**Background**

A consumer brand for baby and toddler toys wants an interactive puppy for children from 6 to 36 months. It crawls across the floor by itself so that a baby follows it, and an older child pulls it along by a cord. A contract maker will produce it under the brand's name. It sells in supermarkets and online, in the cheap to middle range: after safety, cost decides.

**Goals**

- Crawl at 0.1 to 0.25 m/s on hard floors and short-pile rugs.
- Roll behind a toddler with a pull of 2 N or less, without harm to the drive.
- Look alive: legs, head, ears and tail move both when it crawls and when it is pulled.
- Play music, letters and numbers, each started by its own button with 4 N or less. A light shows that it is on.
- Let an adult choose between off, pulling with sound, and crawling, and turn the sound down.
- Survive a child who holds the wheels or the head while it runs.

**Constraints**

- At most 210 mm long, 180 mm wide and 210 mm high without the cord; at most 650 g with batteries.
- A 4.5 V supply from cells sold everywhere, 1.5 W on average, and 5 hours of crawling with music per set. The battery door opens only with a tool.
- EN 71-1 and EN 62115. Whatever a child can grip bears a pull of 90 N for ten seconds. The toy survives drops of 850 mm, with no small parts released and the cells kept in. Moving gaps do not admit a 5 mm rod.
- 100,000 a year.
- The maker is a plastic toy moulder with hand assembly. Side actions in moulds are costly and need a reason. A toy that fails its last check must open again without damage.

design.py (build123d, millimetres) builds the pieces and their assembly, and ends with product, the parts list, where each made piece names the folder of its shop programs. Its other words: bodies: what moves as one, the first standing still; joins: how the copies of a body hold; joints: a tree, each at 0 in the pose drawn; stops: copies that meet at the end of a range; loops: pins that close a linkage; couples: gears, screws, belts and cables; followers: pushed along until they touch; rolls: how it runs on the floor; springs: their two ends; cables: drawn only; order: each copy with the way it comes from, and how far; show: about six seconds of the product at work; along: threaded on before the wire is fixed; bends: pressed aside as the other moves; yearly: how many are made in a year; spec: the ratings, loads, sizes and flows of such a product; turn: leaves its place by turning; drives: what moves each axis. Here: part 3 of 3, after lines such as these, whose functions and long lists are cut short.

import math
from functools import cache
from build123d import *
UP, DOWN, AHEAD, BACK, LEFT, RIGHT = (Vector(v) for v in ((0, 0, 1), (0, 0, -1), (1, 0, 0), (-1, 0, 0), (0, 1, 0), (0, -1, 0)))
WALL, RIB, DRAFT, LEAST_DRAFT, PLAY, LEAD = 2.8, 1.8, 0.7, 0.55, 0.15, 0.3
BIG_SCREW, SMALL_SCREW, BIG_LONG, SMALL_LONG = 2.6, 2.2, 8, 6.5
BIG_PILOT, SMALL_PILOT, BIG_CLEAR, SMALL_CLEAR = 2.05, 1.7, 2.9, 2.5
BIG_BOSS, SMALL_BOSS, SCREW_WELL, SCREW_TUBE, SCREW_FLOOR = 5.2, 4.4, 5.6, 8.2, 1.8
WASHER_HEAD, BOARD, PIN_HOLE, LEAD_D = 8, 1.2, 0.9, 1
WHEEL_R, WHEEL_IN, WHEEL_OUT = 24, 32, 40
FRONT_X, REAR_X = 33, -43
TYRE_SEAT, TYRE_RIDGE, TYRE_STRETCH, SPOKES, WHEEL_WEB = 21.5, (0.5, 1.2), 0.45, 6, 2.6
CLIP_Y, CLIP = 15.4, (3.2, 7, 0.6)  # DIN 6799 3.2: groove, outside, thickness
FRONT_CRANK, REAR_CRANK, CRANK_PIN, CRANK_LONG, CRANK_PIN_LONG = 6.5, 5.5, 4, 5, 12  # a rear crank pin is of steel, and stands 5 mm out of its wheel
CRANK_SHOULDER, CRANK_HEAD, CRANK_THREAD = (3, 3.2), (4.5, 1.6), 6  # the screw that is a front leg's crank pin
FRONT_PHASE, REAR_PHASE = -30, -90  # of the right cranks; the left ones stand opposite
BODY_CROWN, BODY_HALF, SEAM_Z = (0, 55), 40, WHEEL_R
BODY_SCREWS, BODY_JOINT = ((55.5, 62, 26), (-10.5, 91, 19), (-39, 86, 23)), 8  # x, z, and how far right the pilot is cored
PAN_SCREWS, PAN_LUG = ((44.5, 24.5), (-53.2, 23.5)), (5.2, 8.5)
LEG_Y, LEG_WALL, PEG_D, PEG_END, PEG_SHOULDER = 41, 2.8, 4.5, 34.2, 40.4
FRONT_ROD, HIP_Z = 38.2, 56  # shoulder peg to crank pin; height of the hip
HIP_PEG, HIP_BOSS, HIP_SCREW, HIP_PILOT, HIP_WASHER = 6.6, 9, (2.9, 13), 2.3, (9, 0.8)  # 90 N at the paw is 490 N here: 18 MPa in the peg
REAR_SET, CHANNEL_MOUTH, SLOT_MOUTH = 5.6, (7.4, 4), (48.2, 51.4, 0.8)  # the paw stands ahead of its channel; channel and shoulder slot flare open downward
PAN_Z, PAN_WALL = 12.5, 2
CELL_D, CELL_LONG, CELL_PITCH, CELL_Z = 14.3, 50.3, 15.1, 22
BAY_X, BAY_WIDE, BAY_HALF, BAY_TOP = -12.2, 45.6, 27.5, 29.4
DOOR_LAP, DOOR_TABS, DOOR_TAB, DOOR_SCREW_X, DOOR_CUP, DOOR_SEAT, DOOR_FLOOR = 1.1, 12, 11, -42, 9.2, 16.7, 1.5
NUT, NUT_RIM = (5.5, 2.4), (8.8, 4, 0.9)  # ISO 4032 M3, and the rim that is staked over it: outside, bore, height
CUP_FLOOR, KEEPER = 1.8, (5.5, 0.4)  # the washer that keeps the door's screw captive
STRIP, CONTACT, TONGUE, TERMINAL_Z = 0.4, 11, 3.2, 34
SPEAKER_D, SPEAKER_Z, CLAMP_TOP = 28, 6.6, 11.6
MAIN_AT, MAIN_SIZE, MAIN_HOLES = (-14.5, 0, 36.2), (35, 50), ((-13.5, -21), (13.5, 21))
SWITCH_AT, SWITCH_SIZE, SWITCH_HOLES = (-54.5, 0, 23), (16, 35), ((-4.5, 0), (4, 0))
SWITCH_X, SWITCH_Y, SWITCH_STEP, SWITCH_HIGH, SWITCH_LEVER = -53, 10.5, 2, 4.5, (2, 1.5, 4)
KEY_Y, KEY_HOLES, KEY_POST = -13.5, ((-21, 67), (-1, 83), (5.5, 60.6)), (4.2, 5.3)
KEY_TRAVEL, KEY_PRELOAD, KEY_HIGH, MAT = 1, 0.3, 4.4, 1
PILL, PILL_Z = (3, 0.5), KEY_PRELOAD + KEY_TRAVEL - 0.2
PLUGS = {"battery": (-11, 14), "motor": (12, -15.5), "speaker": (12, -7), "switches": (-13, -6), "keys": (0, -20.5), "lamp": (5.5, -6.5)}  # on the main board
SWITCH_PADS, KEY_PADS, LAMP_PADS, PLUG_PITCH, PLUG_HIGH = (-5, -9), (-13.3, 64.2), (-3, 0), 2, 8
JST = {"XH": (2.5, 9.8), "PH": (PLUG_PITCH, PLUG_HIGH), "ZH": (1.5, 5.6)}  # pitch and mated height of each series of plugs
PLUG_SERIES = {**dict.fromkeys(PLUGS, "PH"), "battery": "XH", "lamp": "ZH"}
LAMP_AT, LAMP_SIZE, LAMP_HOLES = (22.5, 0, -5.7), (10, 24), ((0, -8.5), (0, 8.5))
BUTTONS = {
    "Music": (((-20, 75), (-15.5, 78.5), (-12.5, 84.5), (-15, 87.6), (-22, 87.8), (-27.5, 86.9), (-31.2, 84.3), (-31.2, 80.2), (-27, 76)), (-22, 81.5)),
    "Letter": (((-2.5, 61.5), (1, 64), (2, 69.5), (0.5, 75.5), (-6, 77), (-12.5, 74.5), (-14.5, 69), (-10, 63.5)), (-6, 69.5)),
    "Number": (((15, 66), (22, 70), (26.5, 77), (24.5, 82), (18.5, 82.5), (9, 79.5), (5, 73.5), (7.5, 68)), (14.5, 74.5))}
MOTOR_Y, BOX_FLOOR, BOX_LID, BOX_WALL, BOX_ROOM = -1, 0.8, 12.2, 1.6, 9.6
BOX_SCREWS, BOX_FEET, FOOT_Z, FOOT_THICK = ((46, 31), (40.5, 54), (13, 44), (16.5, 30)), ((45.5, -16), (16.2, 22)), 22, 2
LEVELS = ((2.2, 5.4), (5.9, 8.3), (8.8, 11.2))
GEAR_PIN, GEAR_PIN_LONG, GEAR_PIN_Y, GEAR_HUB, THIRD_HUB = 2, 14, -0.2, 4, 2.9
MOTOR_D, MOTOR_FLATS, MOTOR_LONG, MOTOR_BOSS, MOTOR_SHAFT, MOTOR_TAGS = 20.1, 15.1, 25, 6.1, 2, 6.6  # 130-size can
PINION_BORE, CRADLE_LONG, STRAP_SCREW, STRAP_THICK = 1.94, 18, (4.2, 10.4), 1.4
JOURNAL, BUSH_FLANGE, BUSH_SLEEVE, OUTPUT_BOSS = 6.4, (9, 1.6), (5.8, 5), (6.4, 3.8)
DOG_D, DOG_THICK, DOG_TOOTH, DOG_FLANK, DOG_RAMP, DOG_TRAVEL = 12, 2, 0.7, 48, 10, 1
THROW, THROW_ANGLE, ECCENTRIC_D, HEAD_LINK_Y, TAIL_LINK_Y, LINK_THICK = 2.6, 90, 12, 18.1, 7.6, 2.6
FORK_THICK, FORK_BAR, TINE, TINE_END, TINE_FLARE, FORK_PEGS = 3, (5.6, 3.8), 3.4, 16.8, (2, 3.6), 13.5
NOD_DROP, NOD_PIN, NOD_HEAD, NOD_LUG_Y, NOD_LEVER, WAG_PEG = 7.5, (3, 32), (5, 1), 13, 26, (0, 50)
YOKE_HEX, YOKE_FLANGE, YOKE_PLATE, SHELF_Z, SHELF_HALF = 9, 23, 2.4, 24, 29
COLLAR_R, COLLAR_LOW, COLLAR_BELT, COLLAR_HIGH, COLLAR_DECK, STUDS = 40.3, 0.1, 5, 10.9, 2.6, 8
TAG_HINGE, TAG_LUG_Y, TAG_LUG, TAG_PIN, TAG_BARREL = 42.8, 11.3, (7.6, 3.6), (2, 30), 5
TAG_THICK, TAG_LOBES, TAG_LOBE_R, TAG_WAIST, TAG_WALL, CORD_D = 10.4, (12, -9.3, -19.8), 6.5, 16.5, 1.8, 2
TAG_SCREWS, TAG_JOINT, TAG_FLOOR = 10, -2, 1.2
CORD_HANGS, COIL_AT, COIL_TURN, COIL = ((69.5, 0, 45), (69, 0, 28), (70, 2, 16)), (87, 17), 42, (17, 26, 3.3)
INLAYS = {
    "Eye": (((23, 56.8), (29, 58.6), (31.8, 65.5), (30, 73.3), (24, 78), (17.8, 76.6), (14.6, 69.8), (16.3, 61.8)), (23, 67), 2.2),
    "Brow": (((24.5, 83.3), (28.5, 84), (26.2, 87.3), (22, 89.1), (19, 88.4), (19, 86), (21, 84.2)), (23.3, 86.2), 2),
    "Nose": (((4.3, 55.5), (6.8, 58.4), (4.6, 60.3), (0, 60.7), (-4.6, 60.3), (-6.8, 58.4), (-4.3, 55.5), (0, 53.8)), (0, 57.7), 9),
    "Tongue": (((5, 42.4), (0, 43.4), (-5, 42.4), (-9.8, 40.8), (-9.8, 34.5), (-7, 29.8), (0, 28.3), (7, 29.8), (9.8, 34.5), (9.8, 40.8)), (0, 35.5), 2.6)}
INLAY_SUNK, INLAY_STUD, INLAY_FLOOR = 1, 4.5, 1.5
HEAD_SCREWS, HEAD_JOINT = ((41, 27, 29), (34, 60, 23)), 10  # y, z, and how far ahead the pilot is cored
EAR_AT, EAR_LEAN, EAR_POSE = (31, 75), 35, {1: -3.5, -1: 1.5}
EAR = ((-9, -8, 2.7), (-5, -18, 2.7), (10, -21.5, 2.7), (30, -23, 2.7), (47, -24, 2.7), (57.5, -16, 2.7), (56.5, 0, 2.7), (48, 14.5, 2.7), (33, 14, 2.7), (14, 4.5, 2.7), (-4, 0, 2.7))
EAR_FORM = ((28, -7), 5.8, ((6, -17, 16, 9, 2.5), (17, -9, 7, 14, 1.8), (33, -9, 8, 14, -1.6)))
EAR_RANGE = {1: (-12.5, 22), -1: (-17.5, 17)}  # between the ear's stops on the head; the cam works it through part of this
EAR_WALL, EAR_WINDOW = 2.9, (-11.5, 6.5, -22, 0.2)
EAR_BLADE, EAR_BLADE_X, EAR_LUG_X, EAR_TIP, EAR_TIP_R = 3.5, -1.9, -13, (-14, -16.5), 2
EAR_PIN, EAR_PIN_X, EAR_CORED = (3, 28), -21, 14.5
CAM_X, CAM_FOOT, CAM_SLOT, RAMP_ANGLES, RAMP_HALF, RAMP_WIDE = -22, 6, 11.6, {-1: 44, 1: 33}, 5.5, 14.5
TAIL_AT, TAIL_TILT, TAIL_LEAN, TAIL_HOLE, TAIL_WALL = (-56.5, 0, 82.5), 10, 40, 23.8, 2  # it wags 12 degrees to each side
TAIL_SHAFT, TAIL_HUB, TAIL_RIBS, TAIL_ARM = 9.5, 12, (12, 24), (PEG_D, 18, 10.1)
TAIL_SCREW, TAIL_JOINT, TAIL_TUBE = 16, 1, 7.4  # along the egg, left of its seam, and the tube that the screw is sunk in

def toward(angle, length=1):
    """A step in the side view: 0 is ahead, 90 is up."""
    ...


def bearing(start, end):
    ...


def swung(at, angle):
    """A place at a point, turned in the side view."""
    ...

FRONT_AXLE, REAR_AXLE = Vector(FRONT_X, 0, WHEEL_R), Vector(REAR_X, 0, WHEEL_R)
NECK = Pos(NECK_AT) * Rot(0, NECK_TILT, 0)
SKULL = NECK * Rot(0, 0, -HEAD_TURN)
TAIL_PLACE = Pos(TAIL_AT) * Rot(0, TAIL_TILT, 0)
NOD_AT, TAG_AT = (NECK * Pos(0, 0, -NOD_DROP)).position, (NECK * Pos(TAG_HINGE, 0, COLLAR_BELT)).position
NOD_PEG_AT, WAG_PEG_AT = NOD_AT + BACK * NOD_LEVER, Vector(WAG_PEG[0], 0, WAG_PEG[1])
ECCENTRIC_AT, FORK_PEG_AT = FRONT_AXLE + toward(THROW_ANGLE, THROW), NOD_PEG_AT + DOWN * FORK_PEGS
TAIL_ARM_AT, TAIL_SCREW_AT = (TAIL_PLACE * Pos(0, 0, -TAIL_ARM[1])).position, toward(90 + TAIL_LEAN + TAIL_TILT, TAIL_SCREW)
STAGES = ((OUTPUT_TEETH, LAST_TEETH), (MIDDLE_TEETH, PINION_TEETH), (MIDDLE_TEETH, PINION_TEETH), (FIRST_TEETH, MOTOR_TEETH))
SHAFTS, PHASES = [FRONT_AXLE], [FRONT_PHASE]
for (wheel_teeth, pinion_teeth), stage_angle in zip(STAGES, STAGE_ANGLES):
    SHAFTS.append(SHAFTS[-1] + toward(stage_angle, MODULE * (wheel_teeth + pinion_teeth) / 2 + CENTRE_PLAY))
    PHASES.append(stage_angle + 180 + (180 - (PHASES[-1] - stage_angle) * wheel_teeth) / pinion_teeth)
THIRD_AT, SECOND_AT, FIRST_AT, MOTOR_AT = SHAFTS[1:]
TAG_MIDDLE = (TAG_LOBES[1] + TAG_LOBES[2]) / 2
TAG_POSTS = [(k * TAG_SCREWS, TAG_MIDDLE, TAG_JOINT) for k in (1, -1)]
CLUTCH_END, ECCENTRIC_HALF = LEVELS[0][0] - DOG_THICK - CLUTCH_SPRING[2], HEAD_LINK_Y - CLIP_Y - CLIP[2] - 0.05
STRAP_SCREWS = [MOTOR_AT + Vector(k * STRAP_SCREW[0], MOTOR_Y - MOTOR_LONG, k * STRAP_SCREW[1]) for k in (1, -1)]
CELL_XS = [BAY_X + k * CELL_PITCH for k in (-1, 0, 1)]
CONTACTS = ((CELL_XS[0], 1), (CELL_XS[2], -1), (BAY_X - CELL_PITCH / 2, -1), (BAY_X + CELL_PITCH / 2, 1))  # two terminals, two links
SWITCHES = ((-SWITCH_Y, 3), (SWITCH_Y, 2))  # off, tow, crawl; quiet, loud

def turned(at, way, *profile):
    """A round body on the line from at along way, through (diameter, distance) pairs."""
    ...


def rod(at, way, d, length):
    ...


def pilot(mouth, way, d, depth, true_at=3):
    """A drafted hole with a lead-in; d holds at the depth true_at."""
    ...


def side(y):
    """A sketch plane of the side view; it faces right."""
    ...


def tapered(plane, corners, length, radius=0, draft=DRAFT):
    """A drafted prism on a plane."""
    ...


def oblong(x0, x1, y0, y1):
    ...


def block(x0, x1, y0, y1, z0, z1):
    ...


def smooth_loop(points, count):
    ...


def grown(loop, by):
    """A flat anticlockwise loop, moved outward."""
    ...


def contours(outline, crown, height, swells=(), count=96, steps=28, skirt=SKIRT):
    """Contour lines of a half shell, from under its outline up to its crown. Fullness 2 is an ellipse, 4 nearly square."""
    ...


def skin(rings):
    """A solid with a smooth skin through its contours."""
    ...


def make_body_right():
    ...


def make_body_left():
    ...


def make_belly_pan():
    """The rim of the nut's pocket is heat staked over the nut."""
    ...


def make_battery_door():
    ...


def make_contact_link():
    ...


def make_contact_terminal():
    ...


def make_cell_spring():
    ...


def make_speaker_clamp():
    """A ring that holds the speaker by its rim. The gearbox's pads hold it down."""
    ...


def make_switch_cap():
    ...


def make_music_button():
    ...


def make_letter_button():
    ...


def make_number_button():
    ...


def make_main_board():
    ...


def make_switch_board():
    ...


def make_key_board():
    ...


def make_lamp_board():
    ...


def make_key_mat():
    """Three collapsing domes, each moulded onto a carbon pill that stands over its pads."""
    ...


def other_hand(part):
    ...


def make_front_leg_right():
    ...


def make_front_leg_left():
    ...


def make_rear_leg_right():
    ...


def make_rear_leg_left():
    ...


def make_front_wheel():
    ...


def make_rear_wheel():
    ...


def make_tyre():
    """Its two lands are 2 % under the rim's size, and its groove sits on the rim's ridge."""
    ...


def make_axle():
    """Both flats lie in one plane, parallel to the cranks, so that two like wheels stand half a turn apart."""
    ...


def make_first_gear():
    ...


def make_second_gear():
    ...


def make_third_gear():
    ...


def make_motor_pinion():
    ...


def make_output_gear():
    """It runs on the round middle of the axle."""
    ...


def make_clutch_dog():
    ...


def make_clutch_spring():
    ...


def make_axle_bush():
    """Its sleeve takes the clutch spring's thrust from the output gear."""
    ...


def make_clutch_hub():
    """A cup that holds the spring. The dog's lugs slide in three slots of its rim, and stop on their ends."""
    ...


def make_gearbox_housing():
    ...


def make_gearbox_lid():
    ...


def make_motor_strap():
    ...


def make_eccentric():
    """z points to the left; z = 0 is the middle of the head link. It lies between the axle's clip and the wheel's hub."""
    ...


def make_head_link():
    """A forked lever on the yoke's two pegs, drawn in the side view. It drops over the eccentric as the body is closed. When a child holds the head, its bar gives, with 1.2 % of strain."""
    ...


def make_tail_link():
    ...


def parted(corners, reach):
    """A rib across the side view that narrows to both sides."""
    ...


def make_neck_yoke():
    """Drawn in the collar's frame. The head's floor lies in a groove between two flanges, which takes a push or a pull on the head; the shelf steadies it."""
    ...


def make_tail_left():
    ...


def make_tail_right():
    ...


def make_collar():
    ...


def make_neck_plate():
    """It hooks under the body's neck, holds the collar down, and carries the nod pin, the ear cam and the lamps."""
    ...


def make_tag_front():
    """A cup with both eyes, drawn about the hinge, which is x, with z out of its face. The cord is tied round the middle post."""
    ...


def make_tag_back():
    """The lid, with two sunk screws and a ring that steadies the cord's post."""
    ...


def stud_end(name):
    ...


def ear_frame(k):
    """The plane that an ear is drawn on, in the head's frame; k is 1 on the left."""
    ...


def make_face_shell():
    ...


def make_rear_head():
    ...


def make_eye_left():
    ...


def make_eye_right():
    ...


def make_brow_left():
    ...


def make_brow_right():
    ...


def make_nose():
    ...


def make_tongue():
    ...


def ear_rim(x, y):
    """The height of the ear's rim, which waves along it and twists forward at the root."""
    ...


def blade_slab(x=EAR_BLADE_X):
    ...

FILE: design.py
@cache
def ear():
    """A spoon with a rolled rim. It hinges on a blade, which is also its lever."""
    outer = [[p + UP * ear_rim(p.X, p.Y) for p in ring] for ring in contours(EAR, *EAR_FORM)]
    rim = smooth_loop(EAR, 96)
    roll = [[p + UP * (ear_rim(p.X, p.Y) - drop) for p in grown(rim, -inset)] for inset, drop in ((1.7 - 1.7 * math.cos(k * math.pi / 8), 1.7 * math.sin(k * math.pi / 8)) for k in range(1, 8))]
    hollow = contours(tuple((p.X, p.Y, 2.4) for p in grown(rim, -3.4)[::3]), EAR_FORM[0], EAR_FORM[1] - EAR_WALL, EAR_FORM[2])
    inner = [[p + UP * ear_rim(p.X, p.Y) for p in ring] for ring in hollow]
    a, b, c = inner[-2][::32]
    ejector_flat = [p.project_to_plane(Plane(a, z_dir=(b - a).cross(c - a))) for p in inner[-2]]
    spoon = skin([ejector_flat, *inner[-3:3:-1], *roll[::-1], *outer[4:]])
    tip_x, tip_z = EAR_TIP
    with BuildPart() as blade:
        with BuildSketch(side(EAR_BLADE_X)):
            Polygon((-8.5, 9.6), (-9.9, tip_z + 4.5), (-11, tip_z + 2), (tip_x, tip_z + 1), (tip_x, tip_z - EAR_TIP_R), (-4, tip_z + 0.5), (3.6, -2), (4, 15.2), (0, 14.2), (-3, 12.7), align=None)
            with Locations(EAR_TIP):
                Circle(EAR_TIP_R)
        extrude(amount=5, both=True)
        add(blade_slab(), mode=Mode.INTERSECT)
    with BuildPart() as lug:
        with BuildSketch(side(EAR_LUG_X)):
            Polygon((-6.6, 8), (-3.6, -2), (-1.8, -3.7), (1.8, -3.7), (3.6, -2), (4, 14.9), (-2, 12.6), (-5, 10.7), align=None)
        extrude(amount=5, both=True)
        add(blade_slab(EAR_LUG_X), mode=Mode.INTERSECT)
    with BuildPart() as piece:
        add(spoon)
        add([blade.part, lug.part])
        add([rod((0, x + 3, 0), RIGHT, EAR_PIN[0] + 0.2, 6) for x in (EAR_BLADE_X, EAR_LUG_X)], mode=Mode.SUBTRACT)
    return piece.part


def make_ear_right():
    return ear()


def make_ear_left():
    return other_hand(ear())


def make_ear_cam():
    """Drawn in the head's frame. It stands still; as the head nods, each ear's lever runs along its ramp."""
    contact_x, foot = EAR_BLADE_X - EAR_BLADE / 2 + 0.2, CAM_FOOT / 2
    x0, x1 = contact_x - RAMP_HALF, contact_x + RAMP_HALF
    levels = {k: ear_frame(k).from_local_coords((-k * EAR_TIP[0], 0, EAR_TIP[1])).Z + EAR_TIP_R for k in (1, -1)}
    ramps = {k: [level + way * RAMP_HALF * math.tan(math.radians(RAMP_ANGLES[k])) for way in (-1, 1)] for k, level in levels.items()}
    backs, fronts = zip(*ramps.values())
    with BuildPart() as cam:
        with BuildSketch(side(0)):
            Polygon((CAM_X - foot, COLLAR_DECK), (CAM_X + foot, COLLAR_DECK), (CAM_X + foot, 60), (x0, min(backs) - 3), (x1, min(fronts) - 1), (x1, max(fronts) + 3.1), (x0, max(backs) + 3.1),
                    (CAM_X - foot, 64), align=None)
        extrude(amount=YOKE_PLATE / 2, both=True)
        add(parted(oblong(CAM_X - 1, CAM_X + 1, COLLAR_DECK + 1, 62), foot))
        add(parted(oblong(CAM_X - foot, CAM_X + foot, COLLAR_DECK, COLLAR_DECK + 8), foot))
        for k, (back, front) in ramps.items():
            ramp = tapered(side(0), ((x0, back), (x1, front), (x1, front + 2.6), (x0, back + 2.6)), RAMP_WIDE, draft=LEAST_DRAFT)
            add(ramp.mirror(Plane.XZ) if k > 0 else ramp)
        add(pilot((CAM_X, 0, COLLAR_DECK), UP, BIG_PILOT, 7), mode=Mode.SUBTRACT)
    return cam.part


# Bought parts

def round_part(*profile):
    with BuildPart() as part:
        add(turned((0, 0, 0), UP, *profile))
    return part.part


def pan_screw(d, length, head, high, point):
    with BuildPart() as screw:
        add(turned((0, 0, 0), UP, (d - 0.8 * point, -length), (d, point - length), (d, 0), (head, 0), (head, 0.55 * high), (0.66 * head, high)))
        with Locations((0, 0, high)):
            Box(0.5 * head, 0.55, high, mode=Mode.SUBTRACT)
            Box(0.55, 0.5 * head, high, mode=Mode.SUBTRACT)
    return screw.part


def make_shell_screw():
    return pan_screw(BIG_SCREW, BIG_LONG, 4.9, 2.16, BIG_SCREW * 0.8)


def make_small_screw():
    return pan_screw(SMALL_SCREW, SMALL_LONG, 4.2, 1.83, SMALL_SCREW * 0.8)


def make_washer_screw():
    with BuildPart() as screw:
        add(make_small_screw())
        add(rod((0, 0, 0), UP, WASHER_HEAD, 0.6))
    return screw.part


def make_hip_screw():
    with BuildPart() as screw:
        add(pan_screw(*HIP_SCREW, 5.5, 2.4, HIP_SCREW[0] * 0.8))
        add(rod((0, 0, 0), UP, *HIP_WASHER))
    return screw.part


def make_crank_screw():
    """z = 0 is under the head."""
    (d, long), (head, high) = CRANK_SHOULDER, CRANK_HEAD
    with BuildPart() as screw:
        add(pan_screw(SMALL_SCREW, long + CRANK_THREAD, head, high, SMALL_SCREW * 0.8))
        add(rod((0, 0, 0), DOWN, d, long))
    return screw.part


def make_door_screw():
    return pan_screw(3, 6, 5.6, 2.4, 0.4)


def make_screw_keeper():
    """Its bore is drawn as the screw's thread has opened it."""
    with BuildPart() as washer:
        with BuildSketch():
            Circle(KEEPER[0] / 2)
            Circle(1.46, mode=Mode.SUBTRACT)
        extrude(amount=KEEPER[1])
    return washer.part


def make_door_nut():
    with BuildPart() as nut:
        with BuildSketch():
            RegularPolygon(NUT[0] / 2, 6, major_radius=False)
            Circle(1.5, mode=Mode.SUBTRACT)
        extrude(amount=NUT[1])
    return nut.part


def make_axle_clip():
    """It is open toward +x."""
    groove, outside, thick = CLIP
    with BuildPart() as clip:
        with BuildSketch():
            Circle(outside / 2)
            Circle(groove / 2, mode=Mode.SUBTRACT)
            with Locations((outside / 2, 0)):
                Rectangle(outside, 0.85 * groove, mode=Mode.SUBTRACT)
        extrude(amount=thick)
    return clip.part


def make_key_pill():
    return round_part((PILL[0], 0), PILL)


def dowel_pin(d, length):
    return round_part((0.8 * d, 0), (d, 0.1 * d), (d, length - 0.1 * d), (0.8 * d, length))


def make_gear_pin():
    return dowel_pin(GEAR_PIN, GEAR_PIN_LONG)


def make_ear_pin():
    return dowel_pin(*EAR_PIN)


def make_crank_pin():
    return dowel_pin(CRANK_PIN, CRANK_PIN_LONG)


def make_tag_pin():
    return dowel_pin(*TAG_PIN)


def make_nod_pin():
    (d, length), (head, high) = NOD_PIN, NOD_HEAD
    return round_part((0.8 * d, 0), (d, 0.1 * d), (d, length), (head, length), (head, length + high))


def make_cell():
    return round_part((13.5, 0), (CELL_D, 0.5), (CELL_D, 48.6), (13.5, 49.1), (5.1, 49.1), (5.1, CELL_LONG))


def make_motor():
    with BuildPart() as motor:
        for top, less, length in ((0, 0, MOTOR_LONG - 5), (5 - MOTOR_LONG, 1, 5)):  # can and end cap
            with BuildSketch(Plane.XY.offset(top)):
                Circle((MOTOR_D - less) / 2)
                Rectangle(30, MOTOR_FLATS - less, mode=Mode.INTERSECT)
            extrude(amount=-length)
        fillet(motor.faces().sort_by(Axis.Z)[-1].edges(), 0.9)
        add([rod((0, 0, 0), UP, MOTOR_BOSS, 1.6), rod((0, 0, -MOTOR_LONG), DOWN, MOTOR_BOSS, 1.5)])
        add(rod((0, 0, -2.6), UP, MOTOR_SHAFT + 0.04, 5), mode=Mode.SUBTRACT)
        with Locations(*((k * MOTOR_TAGS, 0, -MOTOR_LONG - 1.5) for k in (1, -1))):
            Box(0.4, 2, 3)  # terminals
    return motor.part


def make_motor_shaft():
    return round_part((MOTOR_SHAFT, -2.5), (MOTOR_SHAFT, 8.8), (MOTOR_SHAFT - 0.4, 9))


def make_speaker():
    """The rim's front is z = 0; the sound goes to +z."""
    with BuildPart() as speaker:
        add(turned((0, 0, 0), DOWN, (SPEAKER_D, 0), (SPEAKER_D, 1.1), (23.4, 1.1), (22.8, 3.1), (13.5, 3.1), (13.5, 4.6), (12.7, 5)))
        add(turned((0, 0, 0), DOWN, (SPEAKER_D - 4, 0), (SPEAKER_D - 4, 0.4), (20, 0.4), (9.7, 1.7)), mode=Mode.SUBTRACT)  # gasket and cone
        with Locations((0, -8.9, -3.4)):
            Box(5.1, 3.6, 0.6)  # terminal board
    return speaker.part


def switch_pins(ways):
    return [SWITCH_STEP * (k - ways / 2) for k in range(ways + 1)] if ways == 3 else [-SWITCH_STEP, 0, SWITCH_STEP]


def switch_length(ways):
    return 4.6 + SWITCH_STEP * ways


def slide_switch(ways):
    length = switch_length(ways)
    with BuildPart() as body:
        add([block(0.2 - length / 2, length / 2 - 0.2, -2, 2, 0, SWITCH_HIGH), block(-length / 2, length / 2, -2.2, 2.2, 0.8, SWITCH_HIGH)])
        with Locations((0, 0, SWITCH_HIGH)):
            Box(SWITCH_LEVER[0] + SWITCH_STEP * (ways - 1) + 0.2, SWITCH_LEVER[1] + 0.2, 2, mode=Mode.SUBTRACT)
        with Locations(*((x, 0, -1.2) for x in switch_pins(ways))):
            Box(0.6, 0.4, 4)
    return body.part


def make_mode_switch():
    return slide_switch(3)


def make_volume_switch():
    return slide_switch(2)


def make_switch_lever():
    with BuildPart() as lever:
        with Locations((0, 0, SWITCH_HIGH - 0.95)):
            Box(*SWITCH_LEVER[:2], SWITCH_LEVER[2] + 0.95, align=(Align.CENTER, Align.CENTER, Align.MIN))
    return lever.part


# Where the pieces stand

def facing(at, way, x_dir=None):
    """A place at a point with z along way: for a screw, way is the side of its head."""
    return Plane(at, x_dir=x_dir, z_dir=way).location


OUTWARD = {-1: facing((0, 0, 0), RIGHT, AHEAD), 1: facing((0, 0, 0), LEFT, AHEAD)}
FACE, NAPE = SKULL * facing((0, 0, 0), AHEAD, LEFT), SKULL * facing((0, 0, 0), BACK, RIGHT)
SIDES = {"right": -1, "left": 1}
CELL_WAYS = (1, -1, 1)  # the side of each cell's plus pole
KNOB_YS = [y - SWITCH_STEP / 2 * (ways == 2) for y, ways in SWITCHES]

def on_axle(front, k):
    """A wheel's place; k is 1 on the left."""
    return swung(FRONT_AXLE if front else REAR_AXLE, (FRONT_PHASE if front else REAR_PHASE) + 180 * (k > 0)) * OUTWARD[k]


def crank(front, k):
    return (on_axle(front, k) * (Pos(FRONT_CRANK, 0, WHEEL_OUT - WHEEL_WEB / 2) if front else Pos(REAR_CRANK, 0, WHEEL_OUT + CRANK_LONG / 2))).position


def peg(front, k, y=LEG_Y):
    pin = crank(front, k)
    return Vector(FRONT_X, k * y, pin.Z + math.sqrt(FRONT_ROD ** 2 - (pin.X - FRONT_X) ** 2)) if front else Vector(REAR_X, k * y, HIP_Z)


def leg_place(front, k):
    return swung(peg(front, k), bearing(peg(front, k), crank(front, k)) + 90 + (0 if front else REAR_SET)) * facing((0, 0, 0), LEFT * k, BACK * k)


def on_shaft(n, y=0, k=-1):
    return swung(SHAFTS[n] + LEFT * y, PHASES[n]) * OUTWARD[k]


def link_place(start, end, y):
    return swung(start + LEFT * y, bearing(start, end)) * OUTWARD[1]


def spot(place, *point):
    return (place * Pos(*point)).position


def ear_pivot(k):
    return spot(SKULL, EAR_BLADE_X, k * EAR_AT[0], EAR_AT[1])


def way_of(place, way):
    return spot(place, way) - place.position


if __name__ == "__main__":
    shell_screw, small_screw, washer_screw, crank_screw = make_shell_screw(), make_small_screw(), make_washer_screw(), make_crank_screw()
    front_wheel, rear_wheel, tyre, axle = make_front_wheel(), make_rear_wheel(), make_tyre(), make_axle()
    terminal, contact_link, cell, cell_spring = make_contact_terminal(), make_contact_link(), make_cell(), make_cell_spring()
    gear_pin, ear_pin, switch_cap, switch_lever = make_gear_pin(), make_ear_pin(), make_switch_cap(), make_switch_lever()
    contact_places = [facing((x, k * BAY_HALF, CELL_Z), RIGHT * k, AHEAD * k) for x, k in CONTACTS]
    inlay_screws = [facing(Vector(k * end.X, end.Y, end.Z - INLAY_FLOOR), DOWN) for end in map(stud_end, INLAYS) for k in ((1, -1) if end.X else (1,))]
    hip_screw, axle_clip, key_pill, crank_pin = make_hip_screw(), make_axle_clip(), make_key_pill(), make_crank_pin()
    link_screws = [FORK_PEG_AT + LEFT * (HEAD_LINK_Y + FORK_THICK / 2), WAG_PEG_AT + LEFT * (TAIL_LINK_Y + LINK_THICK / 2 + PLAY), TAIL_ARM_AT + LEFT * TAIL_ARM[2]]
    assembly = Compound(children=[
        Location() * make_belly_pan(),  # Belly pan-1
        Location() * make_body_right(),  # Body right-1
        Location() * make_body_left(),  # Body left-1
        *[facing((x, SCREW_FLOOR - BODY_JOINT, z), LEFT) * shell_screw for x, z, _ in BODY_SCREWS],  # Body screw
        *[facing((x, k * y, SEAM_Z - SCREW_FLOOR), DOWN) * shell_screw for x, y in PAN_SCREWS for k in (1, -1)],  # Pan screw
        Location() * make_battery_door(),  # Battery door-1
        facing((DOOR_SCREW_X, 0, DOOR_SEAT - CUP_FLOOR), DOWN) * make_door_screw(),  # Door screw-1
        facing((DOOR_SCREW_X, 0, DOOR_SEAT), DOWN) * make_screw_keeper(),  # Screw keeper-1
        Pos(DOOR_SCREW_X, 0, DOOR_SEAT + DOOR_FLOOR) * make_door_nut(),  # Door nut-1
        *[place * terminal for place in contact_places[:2]],  # Contact terminal
        *[place * contact_link for place in contact_places[2:]],  # Contact link
        *[facing((x, k * (STRIP - BAY_HALF), CELL_Z), LEFT * k) * cell_spring for x, k in zip(CELL_XS, CELL_WAYS)],  # Cell spring
        *[facing((x, k * (BAY_HALF - STRIP - CELL_LONG), CELL_Z), LEFT * k) * cell for x, k in zip(CELL_XS, CELL_WAYS)],  # Cell
        facing((FRONT_X, 0, SPEAKER_Z), DOWN, BACK) * make_speaker(),  # Speaker-1
        Pos(FRONT_X, 0, 0) * make_speaker_clamp(),  # Speaker clamp-1
        Pos(MAIN_AT) * make_main_board(),  # Main board-1
        *[Pos(MAIN_AT) * Pos(x, y, BOARD) * small_screw for x, y in MAIN_HOLES],  # Main board screw
        Pos(SWITCH_AT) * make_switch_board(),  # Switch board-1
        *[Pos(SWITCH_AT) * Pos(x, y, BOARD) * small_screw for x, y in SWITCH_HOLES],  # Switch board screw
        facing((SWITCH_X, SWITCHES[0][0], SWITCH_AT[2]), DOWN, LEFT) * make_mode_switch(),  # Mode switch-1
        facing((SWITCH_X, KNOB_YS[0], SWITCH_AT[2]), DOWN, LEFT) * switch_lever,  # Mode lever-1
        facing((SWITCH_X, SWITCHES[1][0], SWITCH_AT[2]), DOWN, LEFT) * make_volume_switch(),  # Volume switch-1
        facing((SWITCH_X, KNOB_YS[1], SWITCH_AT[2]), DOWN, LEFT) * switch_lever,  # Volume lever-1
        *[Pos(SWITCH_X, y, PAN_Z + PAN_WALL) * switch_cap for y in KNOB_YS],  # Switch cap
        OUTWARD[-1] * make_music_button(),  # Music button-1
        OUTWARD[-1] * make_letter_button(),  # Letter button-1
        OUTWARD[-1] * make_number_button(),  # Number button-1
        side(KEY_Y).location * make_key_mat(),  # Key mat-1
        *[side(KEY_Y).location * Pos(*at, PILL_Z) * key_pill for _, at in BUTTONS.values()],  # Key pill
        side(KEY_Y + BOARD).location * make_key_board(),  # Key board-1
        *[facing((x, KEY_Y + BOARD, z), LEFT) * small_screw for x, z in KEY_HOLES],  # Key board screw
        Location() * make_gearbox_housing(),  # Gearbox housing-1
        Location() * make_gearbox_lid(),  # Gearbox lid-1
        *[facing((x, BOX_LID + RIB, z), LEFT) * small_screw for x, z in BOX_SCREWS],  # Lid screw
        *[Pos(x, y, FOOT_Z + FOOT_THICK) * shell_screw for x, y in BOX_FEET],  # Foot screw
        facing(MOTOR_AT + LEFT * MOTOR_Y, LEFT, AHEAD) * make_motor(),  # Motor-1
        on_shaft(4, MOTOR_Y, 1) * make_motor_shaft(),  # Motor shaft-1
        swung(MOTOR_AT + LEFT * (MOTOR_Y - MOTOR_LONG), bearing(*STRAP_SCREWS)) * OUTWARD[-1] * make_motor_strap(),  # Motor strap-1
        *[facing(at + RIGHT * STRAP_THICK, RIGHT) * small_screw for at in STRAP_SCREWS],  # Strap screw
        on_shaft(4) * make_motor_pinion(),  # Motor pinion-1
        on_shaft(3) * make_first_gear(),  # First gear-1
        on_shaft(2) * make_second_gear(),  # Second gear-1
        on_shaft(1) * make_third_gear(),  # Third gear-1
        on_shaft(0) * make_output_gear(),  # Output gear-1
        *[on_shaft(n, GEAR_PIN_Y, 1) * gear_pin for n in (3, 2, 1)],  # Gear pin
        on_shaft(0) * make_clutch_dog(),  # Clutch dog-1
        on_shaft(0, LEVELS[0][0] - DOG_THICK) * make_clutch_spring(),  # Clutch spring-1
        on_shaft(0, CLUTCH_END) * make_clutch_hub(),  # Clutch hub-1
        on_axle(True, 1) * Pos(0, 0, LEVELS[0][1] + BUSH_SLEEVE[1]) * make_axle_bush(),  # Axle bush-1
        *[on_axle(True, k) * Pos(0, 0, CLIP_Y) * Rot(0, 0, 90) * axle_clip for k in (-1, 1)],  # Axle clip
        *[on_axle(front, -1) * axle for front in (True, False)],  # Axle
        *[on_axle(True, k) * front_wheel for k in (-1, 1)],  # Front wheel
        *[on_axle(True, k) * Pos(0, 0, (WHEEL_IN + WHEEL_OUT) / 2) * tyre for k in (-1, 1)],  # Tyre
        *[on_axle(False, k) * rear_wheel for k in (-1, 1)],  # Rear wheel
        *[on_axle(False, k) * Pos(REAR_CRANK, 0, WHEEL_OUT + CRANK_LONG - CRANK_PIN_LONG) * crank_pin for k in (-1, 1)],  # Crank pin
        leg_place(True, -1) * make_front_leg_right(),  # Front leg right-1
        leg_place(True, 1) * make_front_leg_left(),  # Front leg left-1
        leg_place(False, -1) * make_rear_leg_right(),  # Rear leg right-1
        leg_place(False, 1) * make_rear_leg_left(),  # Rear leg left-1
        *[facing(peg(True, k, PEG_END), RIGHT * k) * washer_screw for k in (-1, 1)],  # Leg screw
        *[facing(peg(False, k, PEG_END), RIGHT * k) * hip_screw for k in (-1, 1)],  # Hip screw
        *[on_axle(True, k) * facing((FRONT_CRANK, 0, WHEEL_OUT + LEAD - CRANK_SHOULDER[1]), DOWN) * crank_screw for k in (-1, 1)],  # Crank screw
        swung(FRONT_AXLE + LEFT * HEAD_LINK_Y, THROW_ANGLE) * OUTWARD[1] * make_eccentric(),  # Eccentric-1
        side(HEAD_LINK_Y).location * make_head_link(),  # Head link-1
        link_place(WAG_PEG_AT, TAIL_ARM_AT, TAIL_LINK_Y) * make_tail_link(),  # Tail link-1
        *[facing(at, LEFT) * washer_screw for at in link_screws],  # Link screw
        TAIL_PLACE * make_tail_left(),  # Tail left-1
        TAIL_PLACE * make_tail_right(),  # Tail right-1
        TAIL_PLACE * facing(TAIL_SCREW_AT + LEFT * (TAIL_JOINT + SCREW_FLOOR), LEFT) * small_screw,  # Tail screw-1
        NECK * make_collar(),  # Collar-1
        NECK * make_neck_plate(),  # Neck plate-1
        NECK * Pos(LAMP_AT) * make_lamp_board(),  # Lamp board-1
        *[NECK * Pos(LAMP_AT) * facing((x, y, 0), DOWN) * small_screw for x, y in LAMP_HOLES],  # Lamp board screw
        facing(TAG_AT, AHEAD, LEFT) * make_tag_front(),  # Tag front-1
        facing(TAG_AT, AHEAD, LEFT) * make_tag_back(),  # Tag back-1
        *[facing(TAG_AT, AHEAD, LEFT) * facing(Vector(at) + DOWN * TAG_FLOOR, DOWN) * small_screw for at in TAG_POSTS],  # Tag screw
        facing(TAG_AT + RIGHT * TAG_PIN[1] / 2, LEFT) * make_tag_pin(),  # Tag pin-1
        NECK * make_neck_yoke(),  # Neck yoke-1
        facing(NOD_AT + RIGHT * (NOD_PIN[1] / 2 - 0.1), LEFT) * make_nod_pin(),  # Nod pin-1
        SKULL * make_ear_cam(),  # Ear cam-1
        SKULL * facing((CAM_X, 0, COLLAR_LOW), DOWN) * shell_screw,  # Cam screw-1
        FACE * make_face_shell(),  # Face shell-1
        NAPE * make_rear_head(),  # Rear head-1
        *[NAPE * Pos(k * y, z, SCREW_FLOOR - HEAD_JOINT) * shell_screw for y, z, _ in HEAD_SCREWS for k in (1, -1)],  # Head screw
        FACE * make_eye_left(),  # Eye left-1
        FACE * make_eye_right(),  # Eye right-1
        FACE * make_brow_left(),  # Brow left-1
        FACE * make_brow_right(),  # Brow right-1
        FACE * make_nose(),  # Nose-1
        FACE * make_tongue(),  # Tongue-1
        *[FACE * place * small_screw for place in inlay_screws],  # Face screw
        SKULL * ear_frame(-1).location * make_ear_right(),  # Ear right-1
        SKULL * ear_frame(1).location * make_ear_left(),  # Ear left-1
        *[SKULL * facing((EAR_PIN_X, k * EAR_AT[0], EAR_AT[1]), AHEAD) * ear_pin for k in (-1, 1)],  # Ear pin
    ])


# The product

def xyz(point):
    return [round(v, 3) for v in Vector(point)]


def copies(name, count):
    return [f"{name}-{n + 1}" for n in range(count)]


def made(material, finish, *names, **more):
    return {name: {"folder": name.lower().replace(" ", "_"), "material": material, "finish": finish, **more} for name in names}


def bought(what, *names, **more):
    return {name: {"bought": what, **more} for name in names}


def joint(name, kind, on, at, axis, span=None, **more):
    return {"name": name, "type": kind, "on": on, "moves": name, "at": xyz(at), "axis": xyz(axis), **({"range": list(span)} if span else {}), **more}


def put(way, travel, *names):
    return {"put": list(names), "from": xyz(way), "travel": travel}


def group(name, first, *steps):
    return {"group": name, "steps": [{"put": [first] if isinstance(first, str) else first}, *steps]}


def cable(d, finish, points, first="frame"):
    points = [Vector(p) for p in points]
    ways = [(points[min(k + 1, len(points) - 1)] - points[max(k - 1, 0)]).normalized() for k in range(len(points))]
    return {"d": d, "finish": finish, "through": [["frame" if k else first, xyz(p), xyz(way)] for k, (p, way) in enumerate(zip(points, ways))]}


def plug_pin(name, n, count):
    """Where a lead's pin stands on the main board."""
    pitch, _ = JST[PLUG_SERIES[name]]
    return Vector(MAIN_AT) + Vector(PLUGS[name]) + (AHEAD if name == "keys" else LEFT) * pitch * (n - (count - 1) / 2) + UP * BOARD


def lead(name, n, count, colour, *onward):
    start, (_, high) = plug_pin(name, n, count), JST[PLUG_SERIES[name]]
    return cable(LEAD_D, f"{colour} plastic", [start, start + UP * high, *onward])


def cord_points():
    knot, (across, along, turns), centre = TAG_AT + UP * (TAG_MIDDLE - 3.3), COIL, Vector(COIL_AT)
    frame = Pos(centre) * Rot(0, 0, COIL_TURN)
    coil = [spot(frame, (across - 0.12 * k) * math.cos(a), (along - 0.12 * k) * math.sin(a), CORD_D * (0.55 + 1.05 * (turns - k / 8)))
            for k in range(int(8 * turns) + 1) for a in [math.radians(135 - 45 * k)]]
    return [knot, knot + DOWN * 7, *CORD_HANGS, *coil]


NECK_UP, NOSE_WAY, TAIL_AXIS = way_of(NECK, UP), way_of(SKULL, AHEAD), way_of(TAIL_PLACE, UP)
WHITE, BROWN, RED, YELLOW, GREY, NATURAL = "#f6f3ec plastic", "#5c2a0e plastic", "#c20e1c plastic", "#f8bd16 plastic", "#626266 plastic", "#ece8da plastic"
POM, NYLON = "acetal (POM)", "PA6"
MOTOR_NAME = "brushed DC motor 130, 3 to 6 V, 9400 rpm at 4.5 V, 0.6 A stall"
MODE_NAME, VOLUME_NAME = "slide switch SP3T 10.6 x 4.4, 2 mm steps with detent, 0.5 A 50 V", "slide switch SPDT 8.6 x 4.4, 2 mm travel with detent, 0.5 A 50 V"
GEAR_TRAIN = (("output gear", "Output gear-1"), ("third gear", "Third gear-1"), ("second gear", "Second gear-1"), ("first gear", "First gear-1"), ("motor", "Motor pinion-1"))
FACE_PARTS = ["Eye left-1", "Eye right-1", "Brow left-1", "Brow right-1", "Nose-1", "Tongue-1"]
COLOURS = ("red", "black", "yellow", "blue", "white")
MOTOR_BACK, LAMP_PAD = MOTOR_AT + LEFT * (MOTOR_Y - MOTOR_LONG - 2.5), NECK * Pos(LAMP_AT) * Pos(LAMP_PADS)


def foreleg_steps(name, n):
    """A front wheel takes its tyre and leg on the bench, and then slides onto the axle's flat."""
    out = LEFT * SIDES[name]
    return [group(f"{name} foreleg", f"Front wheel-{n}", put(out, 12, f"Tyre-{n}"), put(out, 15, f"Front leg {name}-1"), put(-out, 25, f"Crank screw-{n}", f"Leg screw-{n}")),
            put(out, 22, f"@{name} foreleg")]


def rear_wheel_steps(name, n):
    """A rear wheel takes its crank pin on the bench, and then slides onto the axle's flat."""
    out = LEFT * SIDES[name]
    return [group(f"{name} rear wheel", f"Rear wheel-{n}", put(out, 12, f"Crank pin-{n}")), put(out, 16, f"@{name} rear wheel")]


def hip_steps(name, n):
    return [put(LEFT * SIDES[name], 20, f"Rear leg {name}-1"), put(RIGHT * SIDES[name], 50, f"Hip screw-{n}")]


product = {
    "name": "Hola crawl and pull-along learning puppy",
    "yearly": 100000,
    "pieces": {
        **made("ABS", WHITE, "Belly pan", set=True),
        **made("ABS", WHITE, "Body right", "Body left", "Battery door", "Face shell", "Rear head", "Switch cap", "Speaker clamp",
               "Front leg right", "Front leg left", "Rear leg right", "Rear leg left", "Gearbox housing", "Gearbox lid", "Motor strap"),
        **made("ABS", BROWN, "Ear right", "Ear left", "Brow left", "Brow right", "Tail left", "Tail right"),
        **made("ABS", "#24120a plastic", "Eye left", "Eye right"),
        **made("ABS", "black plastic", "Nose"),
        **made("ABS", RED, "Tongue"),
        **made("ABS", "#a30f1c plastic", "Music button"),
        **made("PC", RED, "Collar", "Neck plate"),  # translucent: the lamps glow through them
        **made("PC", WHITE, "Neck yoke"),  # a pull on an ear puts about 35 MPa into it
        **made("ABS", YELLOW, "Tag front", "Tag back", "Letter button"),
        **made("ABS", "#0b8fd0 plastic", "Number button"),
        **made("ABS", GREY, "Front wheel", "Rear wheel"),
        **made("TPE", "#5a5a5e rubber", "Tyre"),
        **made("silicone", "#d8d8d4 rubber", "Key mat"),
        **made(POM, NATURAL, "Motor pinion", "First gear", "Second gear", "Third gear", "Output gear", "Eccentric", "Clutch hub", "Ear cam"),
        **made(NYLON, NATURAL, "Clutch dog", "Axle bush", "Head link", "Tail link"),
        **made("cold-heading steel C10C", "zinc steel", "Axle"),
        **made("spring steel", "nickel", "Contact terminal", "Contact link", "Cell spring"),
        **made("stainless steel 304", "stainless steel", "Clutch spring"),
        **made("FR4", "green", "Main board", "Switch board", "Key board", "Lamp board"),
        **bought("TAPPING 2.6x8", "Body screw", "Pan screw", "Head screw", "Foot screw", "Cam screw"),
        **bought("TAPPING 2.2x6.5", "Lid screw", "Strap screw", "Face screw", "Main board screw", "Switch board screw", "Key board screw", "Lamp board screw", "Tag screw", "Tail screw"),
        **bought("tapping screw 2.2 x 6.5 with 8 mm washer head", "Leg screw", "Link screw", finish="zinc steel", material="steel", grams=0.5,
                 threads=[{"male": True, "d": SMALL_SCREW, "pitch": -0.99, "from": [0, 0, 0], "to": [0, 0, -SMALL_LONG]}]),
        **bought("tapping screw 2.9 x 13 with 9 mm washer head", "Hip screw", finish="zinc steel", material="steel", grams=1.2,
                 threads=[{"male": True, "d": HIP_SCREW[0], "pitch": -1.3, "from": [0, 0, 0], "to": [0, 0, -HIP_SCREW[1]]}]),
        **bought("shoulder tapping screw 2.2 x 6, shoulder 3 x 3.2", "Crank screw", finish="zinc steel", material="steel", grams=0.45,
                 threads=[{"male": True, "d": SMALL_SCREW, "pitch": -0.99, "from": [0, 0, -CRANK_SHOULDER[1]], "to": [0, 0, -CRANK_SHOULDER[1] - CRANK_THREAD]}]),
        **bought("ISO7045 M3x6", "Door screw"), **bought("ISO4032 M3", "Door nut"), **bought("CELL AA", "Cell"),
        **bought("nylon retaining washer for M3, 5.5 x 0.4", "Screw keeper", finish=NATURAL, material=NYLON, grams=0.01),
        **bought("ISO2338 2x14", "Gear pin"), **bought("ISO2338 3x28", "Ear pin"), **bought("ISO2338 4x12", "Crank pin"), **bought("DIN6799 3.2", "Axle clip"),
        **bought("hinge pin 2 x 30, knurled at one end", "Tag pin", finish="nickel", material="steel", grams=0.73),
        **bought("keypad contact pill 3 x 0.5, conductive carbon silicone, under 100 ohm", "Key pill", finish="black rubber", material="silicone", grams=0.004),
        **bought("clevis pin ISO 2341 A, 3 x 32", "Nod pin", finish="zinc steel", material="steel", grams=1.9),
        **bought(MOTOR_NAME, "Motor", finish="zinc steel", material="steel", grams=16.6), **bought(MOTOR_NAME, "Motor shaft", finish="steel", material="steel", grams=0.3),
        **bought("loudspeaker 28 x 5, 8 ohm, 0.5 W", "Speaker", finish="zinc steel", material="steel", grams=5.5),
        **bought(MODE_NAME, "Mode switch", finish="steel", material="steel", grams=0.5), **bought(MODE_NAME, "Mode lever", finish="black plastic", material=POM, grams=0.03),
        **bought(VOLUME_NAME, "Volume switch", finish="steel", material="steel", grams=0.4), **bought(VOLUME_NAME, "Volume lever", finish="black plastic", material=POM, grams=0.03),
    },
    "bodies": {
        "frame": ["Belly pan-1"],
        "front axle": ["Axle-1", "Clutch spring-1", "Eccentric-1", "Axle bush-1", "Clutch hub-1", *copies("Axle clip", 2), *copies("Front wheel", 2), *copies("Tyre", 2)],
        "clutch": ["Clutch dog-1"],
        "rear axle": ["Axle-2", *copies("Rear wheel", 2), *copies("Crank pin", 2)],
        "output gear": ["Output gear-1"], "third gear": ["Third gear-1"], "second gear": ["Second gear-1"], "first gear": ["First gear-1"], "motor": ["Motor shaft-1", "Motor pinion-1"],
        **{f"front leg {name}": [f"Front leg {name}-1", f"Leg screw-{n}", f"Crank screw-{n}"] for n, name in enumerate(SIDES, 1)},
        **{f"rear leg {name}": [f"Rear leg {name}-1", f"Hip screw-{n}"] for n, name in enumerate(SIDES, 1)},
        "tail link": ["Tail link-1"], "tail": ["Tail left-1", "Tail right-1", "Tail screw-1", "Link screw-3"], "tag": ["Tag front-1", "Tag back-1", "Tag pin-1", *copies("Tag screw", 2)],
        "head": ["Neck yoke-1", "Head link-1", "Face shell-1", "Rear head-1", *FACE_PARTS, *copies("Face screw", 6), *copies("Head screw", 4), *copies("Link screw", 2), *copies("Ear pin", 2)],
        **{f"ear {name}": [f"Ear {name}-1"] for name in SIDES},
        **{f"{name.lower()} button": [f"{name} button-1"] for name in BUTTONS},
        "mode switch": ["Mode lever-1", "Switch cap-1"], "volume switch": ["Volume lever-1", "Switch cap-2"],
    },
    "joins": [
        *([name, "Axle-1", "snap"] for name in copies("Axle clip", 2)),
        *(["Key mat-1", name, "overmould"] for name in copies("Key pill", len(BUTTONS))),
        *([f"Tyre-{n}", f"Front wheel-{n}", "press"] for n in (1, 2)),
        *([f"Crank pin-{n}", f"Rear wheel-{n}", "press"] for n in (1, 2)),
        ["Motor pinion-1", "Motor shaft-1", "press"], ["Belly pan-1", "Door nut-1", "stake"], ["Screw keeper-1", "Door screw-1", "press"],
        *([name, "Belly pan-1", "snap"] for name in copies("Contact terminal", 2) + copies("Contact link", 2)),
        ["Cell spring-1", "Contact link-1", "solder"], ["Cell spring-2", "Contact link-2", "solder"], ["Cell spring-3", "Contact terminal-2", "solder"],
        ["Mode switch-1", "Switch board-1", "solder"], ["Volume switch-1", "Switch board-1", "solder"],
        ["Tag pin-1", "Tag front-1", "press"],
    ],
    "joints": [
        joint("front axle", "hinge", "frame", FRONT_AXLE, LEFT),
        joint("clutch", "slide", "front axle", FRONT_AXLE, RIGHT, (0, DOG_TRAVEL)),
        joint("rear axle", "hinge", "frame", REAR_AXLE, LEFT),
        joint("output gear", "hinge", "frame", FRONT_AXLE, LEFT),
        joint("third gear", "hinge", "frame", THIRD_AT, LEFT),
        joint("second gear", "hinge", "frame", SECOND_AT, LEFT),
        joint("first gear", "hinge", "frame", FIRST_AT, LEFT),
        joint("motor", "hinge", "frame", MOTOR_AT, LEFT),
        *(joint(f"front leg {name}", "hinge", "front axle", crank(True, k), LEFT) for name, k in SIDES.items()),
        *(joint(f"rear leg {name}", "hinge", "frame", peg(False, k), LEFT) for name, k in SIDES.items()),
        joint("head", "hinge", "frame", NOD_AT, LEFT),
        joint("tail link", "hinge", "head", WAG_PEG_AT + LEFT * TAIL_LINK_Y, LEFT),
        joint("tail", "hinge", "frame", TAIL_AT, TAIL_AXIS),
        *(joint(f"ear {name}", "hinge", "head", ear_pivot(k), NOSE_WAY * k, EAR_RANGE[k]) for name, k in SIDES.items()),
        joint("tag", "hinge", "frame", TAG_AT, RIGHT, (-2, 116), slack=True),
        *(joint(f"{name.lower()} button", "slide", "frame", (x, KEY_Y - KEY_HIGH, z), LEFT, (0, KEY_TRAVEL)) for name, (_, (x, z)) in BUTTONS.items()),
        joint("mode switch", "slide", "frame", (SWITCH_X, KNOB_YS[0], PAN_Z), LEFT, (-SWITCH_STEP, SWITCH_STEP), holds_by=["Mode lever-1", "Mode switch-1"]),
        joint("volume switch", "slide", "frame", (SWITCH_X, KNOB_YS[1], PAN_Z), LEFT, (0, SWITCH_STEP), holds_by=["Volume lever-1", "Volume switch-1"]),
    ],
    "loops": [
        *({"between": ["frame", f"front leg {name}"], "type": "slot", "at": xyz(peg(True, k, PEG_END + 3)), "axis": xyz(LEFT), "along": xyz(UP)} for name, k in SIDES.items()),
        *({"between": [f"rear leg {name}", "rear axle"], "type": "slot", "at": xyz(crank(False, k)), "axis": xyz(LEFT), "along": xyz(UP)} for name, k in SIDES.items()),
        {"between": ["head", "front axle"], "type": "slot", "at": xyz(ECCENTRIC_AT + LEFT * HEAD_LINK_Y), "axis": xyz(LEFT), "along": xyz(UP)},
        {"between": ["tail", "tail link"], "type": "slot", "at": xyz(TAIL_ARM_AT + LEFT * TAIL_LINK_Y), "axis": xyz(TAIL_AXIS), "along": xyz(way_of(TAIL_PLACE, LEFT))},
    ],
    "couples": [
        # In crawl the gear turns the axle through the ratchet; in tow or when a wheel is held, the ratchet clicks over
        {"follows": "output gear", "drive": "front axle", "ratio": 1, "between": ["Output gear-1", "Clutch dog-1"]},
        *({"follows": fast[0], "drive": slow[0], "ratio": -wheel / pinion, "between": [fast[1], slow[1]]} for slow, fast, (wheel, pinion) in zip(GEAR_TRAIN, GEAR_TRAIN[1:], STAGES)),
    ],
    "followers": [{"joint": f"ear {name}", "between": [f"Ear {name}-1", "Ear cam-1"], "toward": -1} for name in SIDES],
    "stops": [
        *({"joint": "clutch", "at": at, "between": ["Clutch dog-1", other]} for at, other in ((0, "Output gear-1"), (DOG_TRAVEL, "Clutch hub-1"))),
        *({"joint": f"{name.lower()} button", "at": KEY_TRAVEL, "between": [f"{name} button-1", "Key mat-1"]} for name in BUTTONS),  # the dome's pill lies on the board
    ],
    "springs": [{"copy": "Clutch spring-1", "from": ["front axle", xyz(FRONT_AXLE + LEFT * CLUTCH_END)], "to": ["clutch", xyz(FRONT_AXLE + LEFT * (LEVELS[0][0] - DOG_THICK))]}],
    "bends": [["Key mat-1", f"{name} button-1"] for name in BUTTONS],
    "rolls": {"along": xyz(AHEAD), "wheels": [["front axle", "Tyre-1"], ["rear axle", "Rear wheel-1"]], "driven_by": "front axle"},
    "drives": [{"joint": "front axle", "by": ["Motor-1", "Motor shaft-1"], "rated": 0.05, "peak": 0.08, "speed": 384}],  # the clutch slips at the peak
    # Supply: three AA cells, 4.5 V, through a MOSFET against reversed cells, a 0.5 A resettable fuse and the mode switch (off, tow, crawl), which breaks the battery lead.
    # Logic rail, 4.2 V, 0.12 A while it plays and 0.25 A at most, in tow and crawl: voice controller, speaker (from its DAC through an NPN), two collar lamps, three keys, volume switch.
    # Motor rail, 4.5 V, 0.15 A running, 0.3 A with the clutch slipping and 0.6 A stalled, in crawl only: low-side MOSFET with a flyback diode. No brake and no encoder.
    # Six keyed plugs on the main board carry the leads below, in 28 AWG. Key and lamp leads have a loop, so that they are plugged in before the body is lowered.
    # No two are alike: JST XH for the battery, ZH for the lamp, and PH for the speaker (two ways), motor (three, the middle one empty), keys (four) and switches (five).
    "cables": [
        cable(CORD_D, "#1f9a5a fabric", cord_points(), first="tag"),
        lead("battery", 1, 2, "red", (-26, 22, 50), (CELL_XS[0], BAY_HALF - 1, 43), (CELL_XS[0], BAY_HALF - 0.7, TERMINAL_Z)),
        lead("battery", 0, 2, "black", (-23, 6, 51), (-19, -6, 47), (-9, -14, 47), (-6.5, -22, 46), (-1, -26, 43), (CELL_XS[2], 0.8 - BAY_HALF, 38), (CELL_XS[2], 0.7 - BAY_HALF, TERMINAL_Z)),
        lead("motor", 0, 3, "red", (1, -22, 50), (7, -27, 52.5), MOTOR_BACK + BACK * (MOTOR_TAGS + 0.7)),
        lead("motor", 2, 3, "black", (1, -20, 53), (7, -26, 55.5), (13, -28.6, 58), (20, -28.6, 58), MOTOR_BACK + AHEAD * (MOTOR_TAGS - 0.7)),
        *(lead("speaker", n, 2, "white", (2, y - 1.5, 48.5), (7, y - 4, 43), (12, y - 6, 36), (19, y - 7.5, 29), (22, y - 7.5, 19), (27, y - 5.5, 13.5),
               (FRONT_X + 3 * n - 1.5, -8.9, SPEAKER_Z + 4)) for n, y in enumerate((-8, -6))),
        *(lead("switches", n, 5, COLOURS[n], (-33, y, 49), (-43, y - 1, 44), (-55, y - 2.5, 34), Vector(SWITCH_AT) + Vector(SWITCH_PADS) + LEFT * PLUG_PITCH * (n - 2) + UP * BOARD)
          for n in range(5) for y in [PLUGS["switches"][1] + PLUG_PITCH * (n - 2)]),
        *(lead("keys", n, 4, COLOURS[n + 1], (x - 6, -20, 51 + n), (-36, -16, 52.5 + n), (-43, -8, 54 + n), (-35, -2, 57 + n), (x - 7, -2, 60 + n), (x, -8, KEY_PADS[1]), (x, KEY_Y + BOARD, KEY_PADS[1]))
          for n in range(4) for x in [KEY_PADS[0] + PLUG_PITCH * (n - 1.5)]),
        *(lead("lamp", n, 2, COLOURS[n], (-6, y - 6, 56), (-7, y - 5, 67), (-18, y - 5, 71), (-27, y - 5, 76), (-18, y - 5, 81), (-2, y - 5, 76), (18, y - 5, 70), (34, y - 4, 68),
               spot(LAMP_PAD, 0, y, -4), spot(LAMP_PAD, 0, y, 0)) for n, y in enumerate((-1, 1))),
    ],
    "order": [
        {"put": ["Belly pan-1"]},
        put(UP, 20, "Door nut-1"),

        *(step for n, name in enumerate(("Contact link-1", "Contact link-2", "Contact terminal-2")) for step in
          (group(f"sprung contact {n + 1}", name, put(LEFT * CELL_WAYS[n], 8, f"Cell spring-{n + 1}")), put(DOWN, 26, f"@sprung contact {n + 1}"))),
        put(DOWN, 26, "Contact terminal-1"),
        put(UP, 30, "Speaker-1"), put(UP, 30, "Speaker clamp-1"), put(UP, 25, *copies("Switch cap", 2)),
        group("switch board", "Switch board-1", put(DOWN, 8, "Mode switch-1", "Mode lever-1"), put(DOWN, 8, "Volume switch-1", "Volume lever-1")),
        put(UP, 25, "@switch board"), put(UP, 20, *copies("Switch board screw", 2)),
        put(UP, 10, "Main board-1"), put(UP, 12, *copies("Main board screw", 2)),
        group("gearbox", "Gearbox housing-1",
              group("motor", ["Motor-1", "Motor shaft-1"], put(LEFT, 10, "Motor pinion-1")),
              put(RIGHT, 36, "@motor"), put(RIGHT, 8, "Motor strap-1"), put(RIGHT, 12, *copies("Strap screw", 2)),
              group("drive axle", "Axle-1", put(RIGHT, 42, "Clutch hub-1"), put(LEFT, 48, "Clutch spring-1"), put(LEFT, 42, "Clutch dog-1"), put(LEFT, 38, "Output gear-1")),
              put(LEFT, 55, "@drive axle"), put(toward(FRONT_PHASE - 90), 10, "Axle clip-1"), put(LEFT, 16, *copies("Gear pin", 3)),
              put(LEFT, 16, "First gear-1"), put(LEFT, 38, "Third gear-1"), put(LEFT, 16, "Second gear-1"), put(LEFT, 35, "Axle bush-1"),
              put(LEFT, 30, "Gearbox lid-1"), put(LEFT, 12, *copies("Lid screw", 4)), put(toward(FRONT_PHASE - 90), 10, "Axle clip-2"), put(LEFT, 25, "Eccentric-1"),
              *foreleg_steps("right", 1), *foreleg_steps("left", 2)),
        put(UP, 45, "@gearbox"), put(UP, 50, *copies("Foot screw", 2)),
        group("rear axle", "Axle-2", *rear_wheel_steps("right", 1), *rear_wheel_steps("left", 2)), put(UP, 45, "@rear axle"),
        # The body is built in its right half, which lies open side up in a nest, and is screwed shut before it meets the pan
        group("body", "Body right-1", *(put(LEFT, 45, f"{name} button-1") for name in BUTTONS),
              group("key mat", "Key mat-1", put(LEFT, 5, *copies("Key pill", len(BUTTONS)))), put(LEFT, 22, "@key mat"), put(LEFT, 20, "Key board-1"),
              put(LEFT, 22, *copies("Key board screw", len(KEY_HOLES))), *hip_steps("right", 1),
              group("tail", "Tail right-1", put(LEFT, 8, "Tail left-1"), put(LEFT, 20, "Tail screw-1")), put(LEFT, 55, "@tail"),
              group("head", "Neck plate-1", put(NECK_UP, 15, "Ear cam-1"), put(-NECK_UP, 20, "Cam screw-1"), put(-NECK_UP, 12, "Lamp board-1"),
                    put(-NECK_UP, 14, *copies("Lamp board screw", 2)), put(-NECK_UP, 42, "Neck yoke-1"), put(LEFT, 62, "Nod pin-1"),
                    put(-NOSE_WAY, 60, "Rear head-1"),
                    *({"put": [f"Ear {name}-1"], "path": [xyz(way_of(SKULL, move)) for move in ((4.5, 0, 0), (0, 3 * k, 0.5), (50, 0, 0))]} for name, k in SIDES.items()),
                    put(NOSE_WAY, 36, *copies("Ear pin", 2)),
                    group("face", "Face shell-1", put(NOSE_WAY, 25, *FACE_PARTS), put(-NOSE_WAY, 60, *copies("Face screw", 6))),
                    put(NOSE_WAY, 60, "@face"), put(-NOSE_WAY, 60, *copies("Head screw", 4)),
                    group("collar", "Collar-1", group("tag", "Tag front-1", put(BACK, 8, "Tag back-1"), put(BACK, 12, *copies("Tag screw", 2))),
                          put(AHEAD, 15, "@tag"), put(LEFT, 35, "Tag pin-1")),
                    put(-NECK_UP, 62, "@collar")),
              put(LEFT, 110, "@head"), put(LEFT, 20, "Tail link-1"), put(LEFT, 10, "Head link-1"), put(LEFT, 20, *copies("Link screw", 3)),
              group("left side", "Body left-1", *hip_steps("left", 2)), put(LEFT, 70, "@left side"), put(LEFT, 60, *copies("Body screw", len(BODY_SCREWS)))),
        # Lowered straight, it takes the front legs' pegs in its slots, the rear cranks in its legs and the eccentric in its fork. With four screws out it lifts off again
        put(UP, 75, "@body"), put(DOWN, 30, *copies("Pan screw", 4)),
        put(DOWN, 22, *copies("Cell", 3)),
        group("door", "Battery door-1", put(UP, 5, "Screw keeper-1")),
        {"put": ["@door"], "turn": {"at": [BAY_X + BAY_WIDE / 2 + DOOR_LAP, 0, PAN_Z + PAN_WALL], "axis": xyz(RIGHT), "angle": 20}, "path": [xyz(toward(200, 5)), [0, 0, -20]]},
        put(DOWN, 15, "Door screw-1"),
    ],
    "show": [
        {"move": {"music button": KEY_TRAVEL}, "seconds": 0.3},
        {"move": {"music button": 0}, "light": True, "seconds": 0.3},
        {"move": {"front axle": 1440}, "seconds": 5, "steady": True},
        {"move": {"tag": 40}, "seconds": 0.5},
    ],
    "spec": {"size": [None, None, 180], "grams": 550, "volts": 4.5, "watts": 1.5,
             "loads": [  # the pull of EN 71-1, which lasts ten seconds
                 *({"on": f"{name} leg right-1", "newtons": 90, "way": xyz(RIGHT), "at": xyz(spot(leg_place(name == "Front", -1), x, -49, 3))} for name, x in (("Rear", -14), ("Front", 8))),
                 *({"on": name, "newtons": 90, "way": xyz(way)} for name, way in
                   (("Tag front-1", AHEAD), ("Tail left-1", toward(90 + TAIL_LEAN)), ("Ear right-1", way_of(SKULL, ear_frame(-1).x_dir))))]},
}
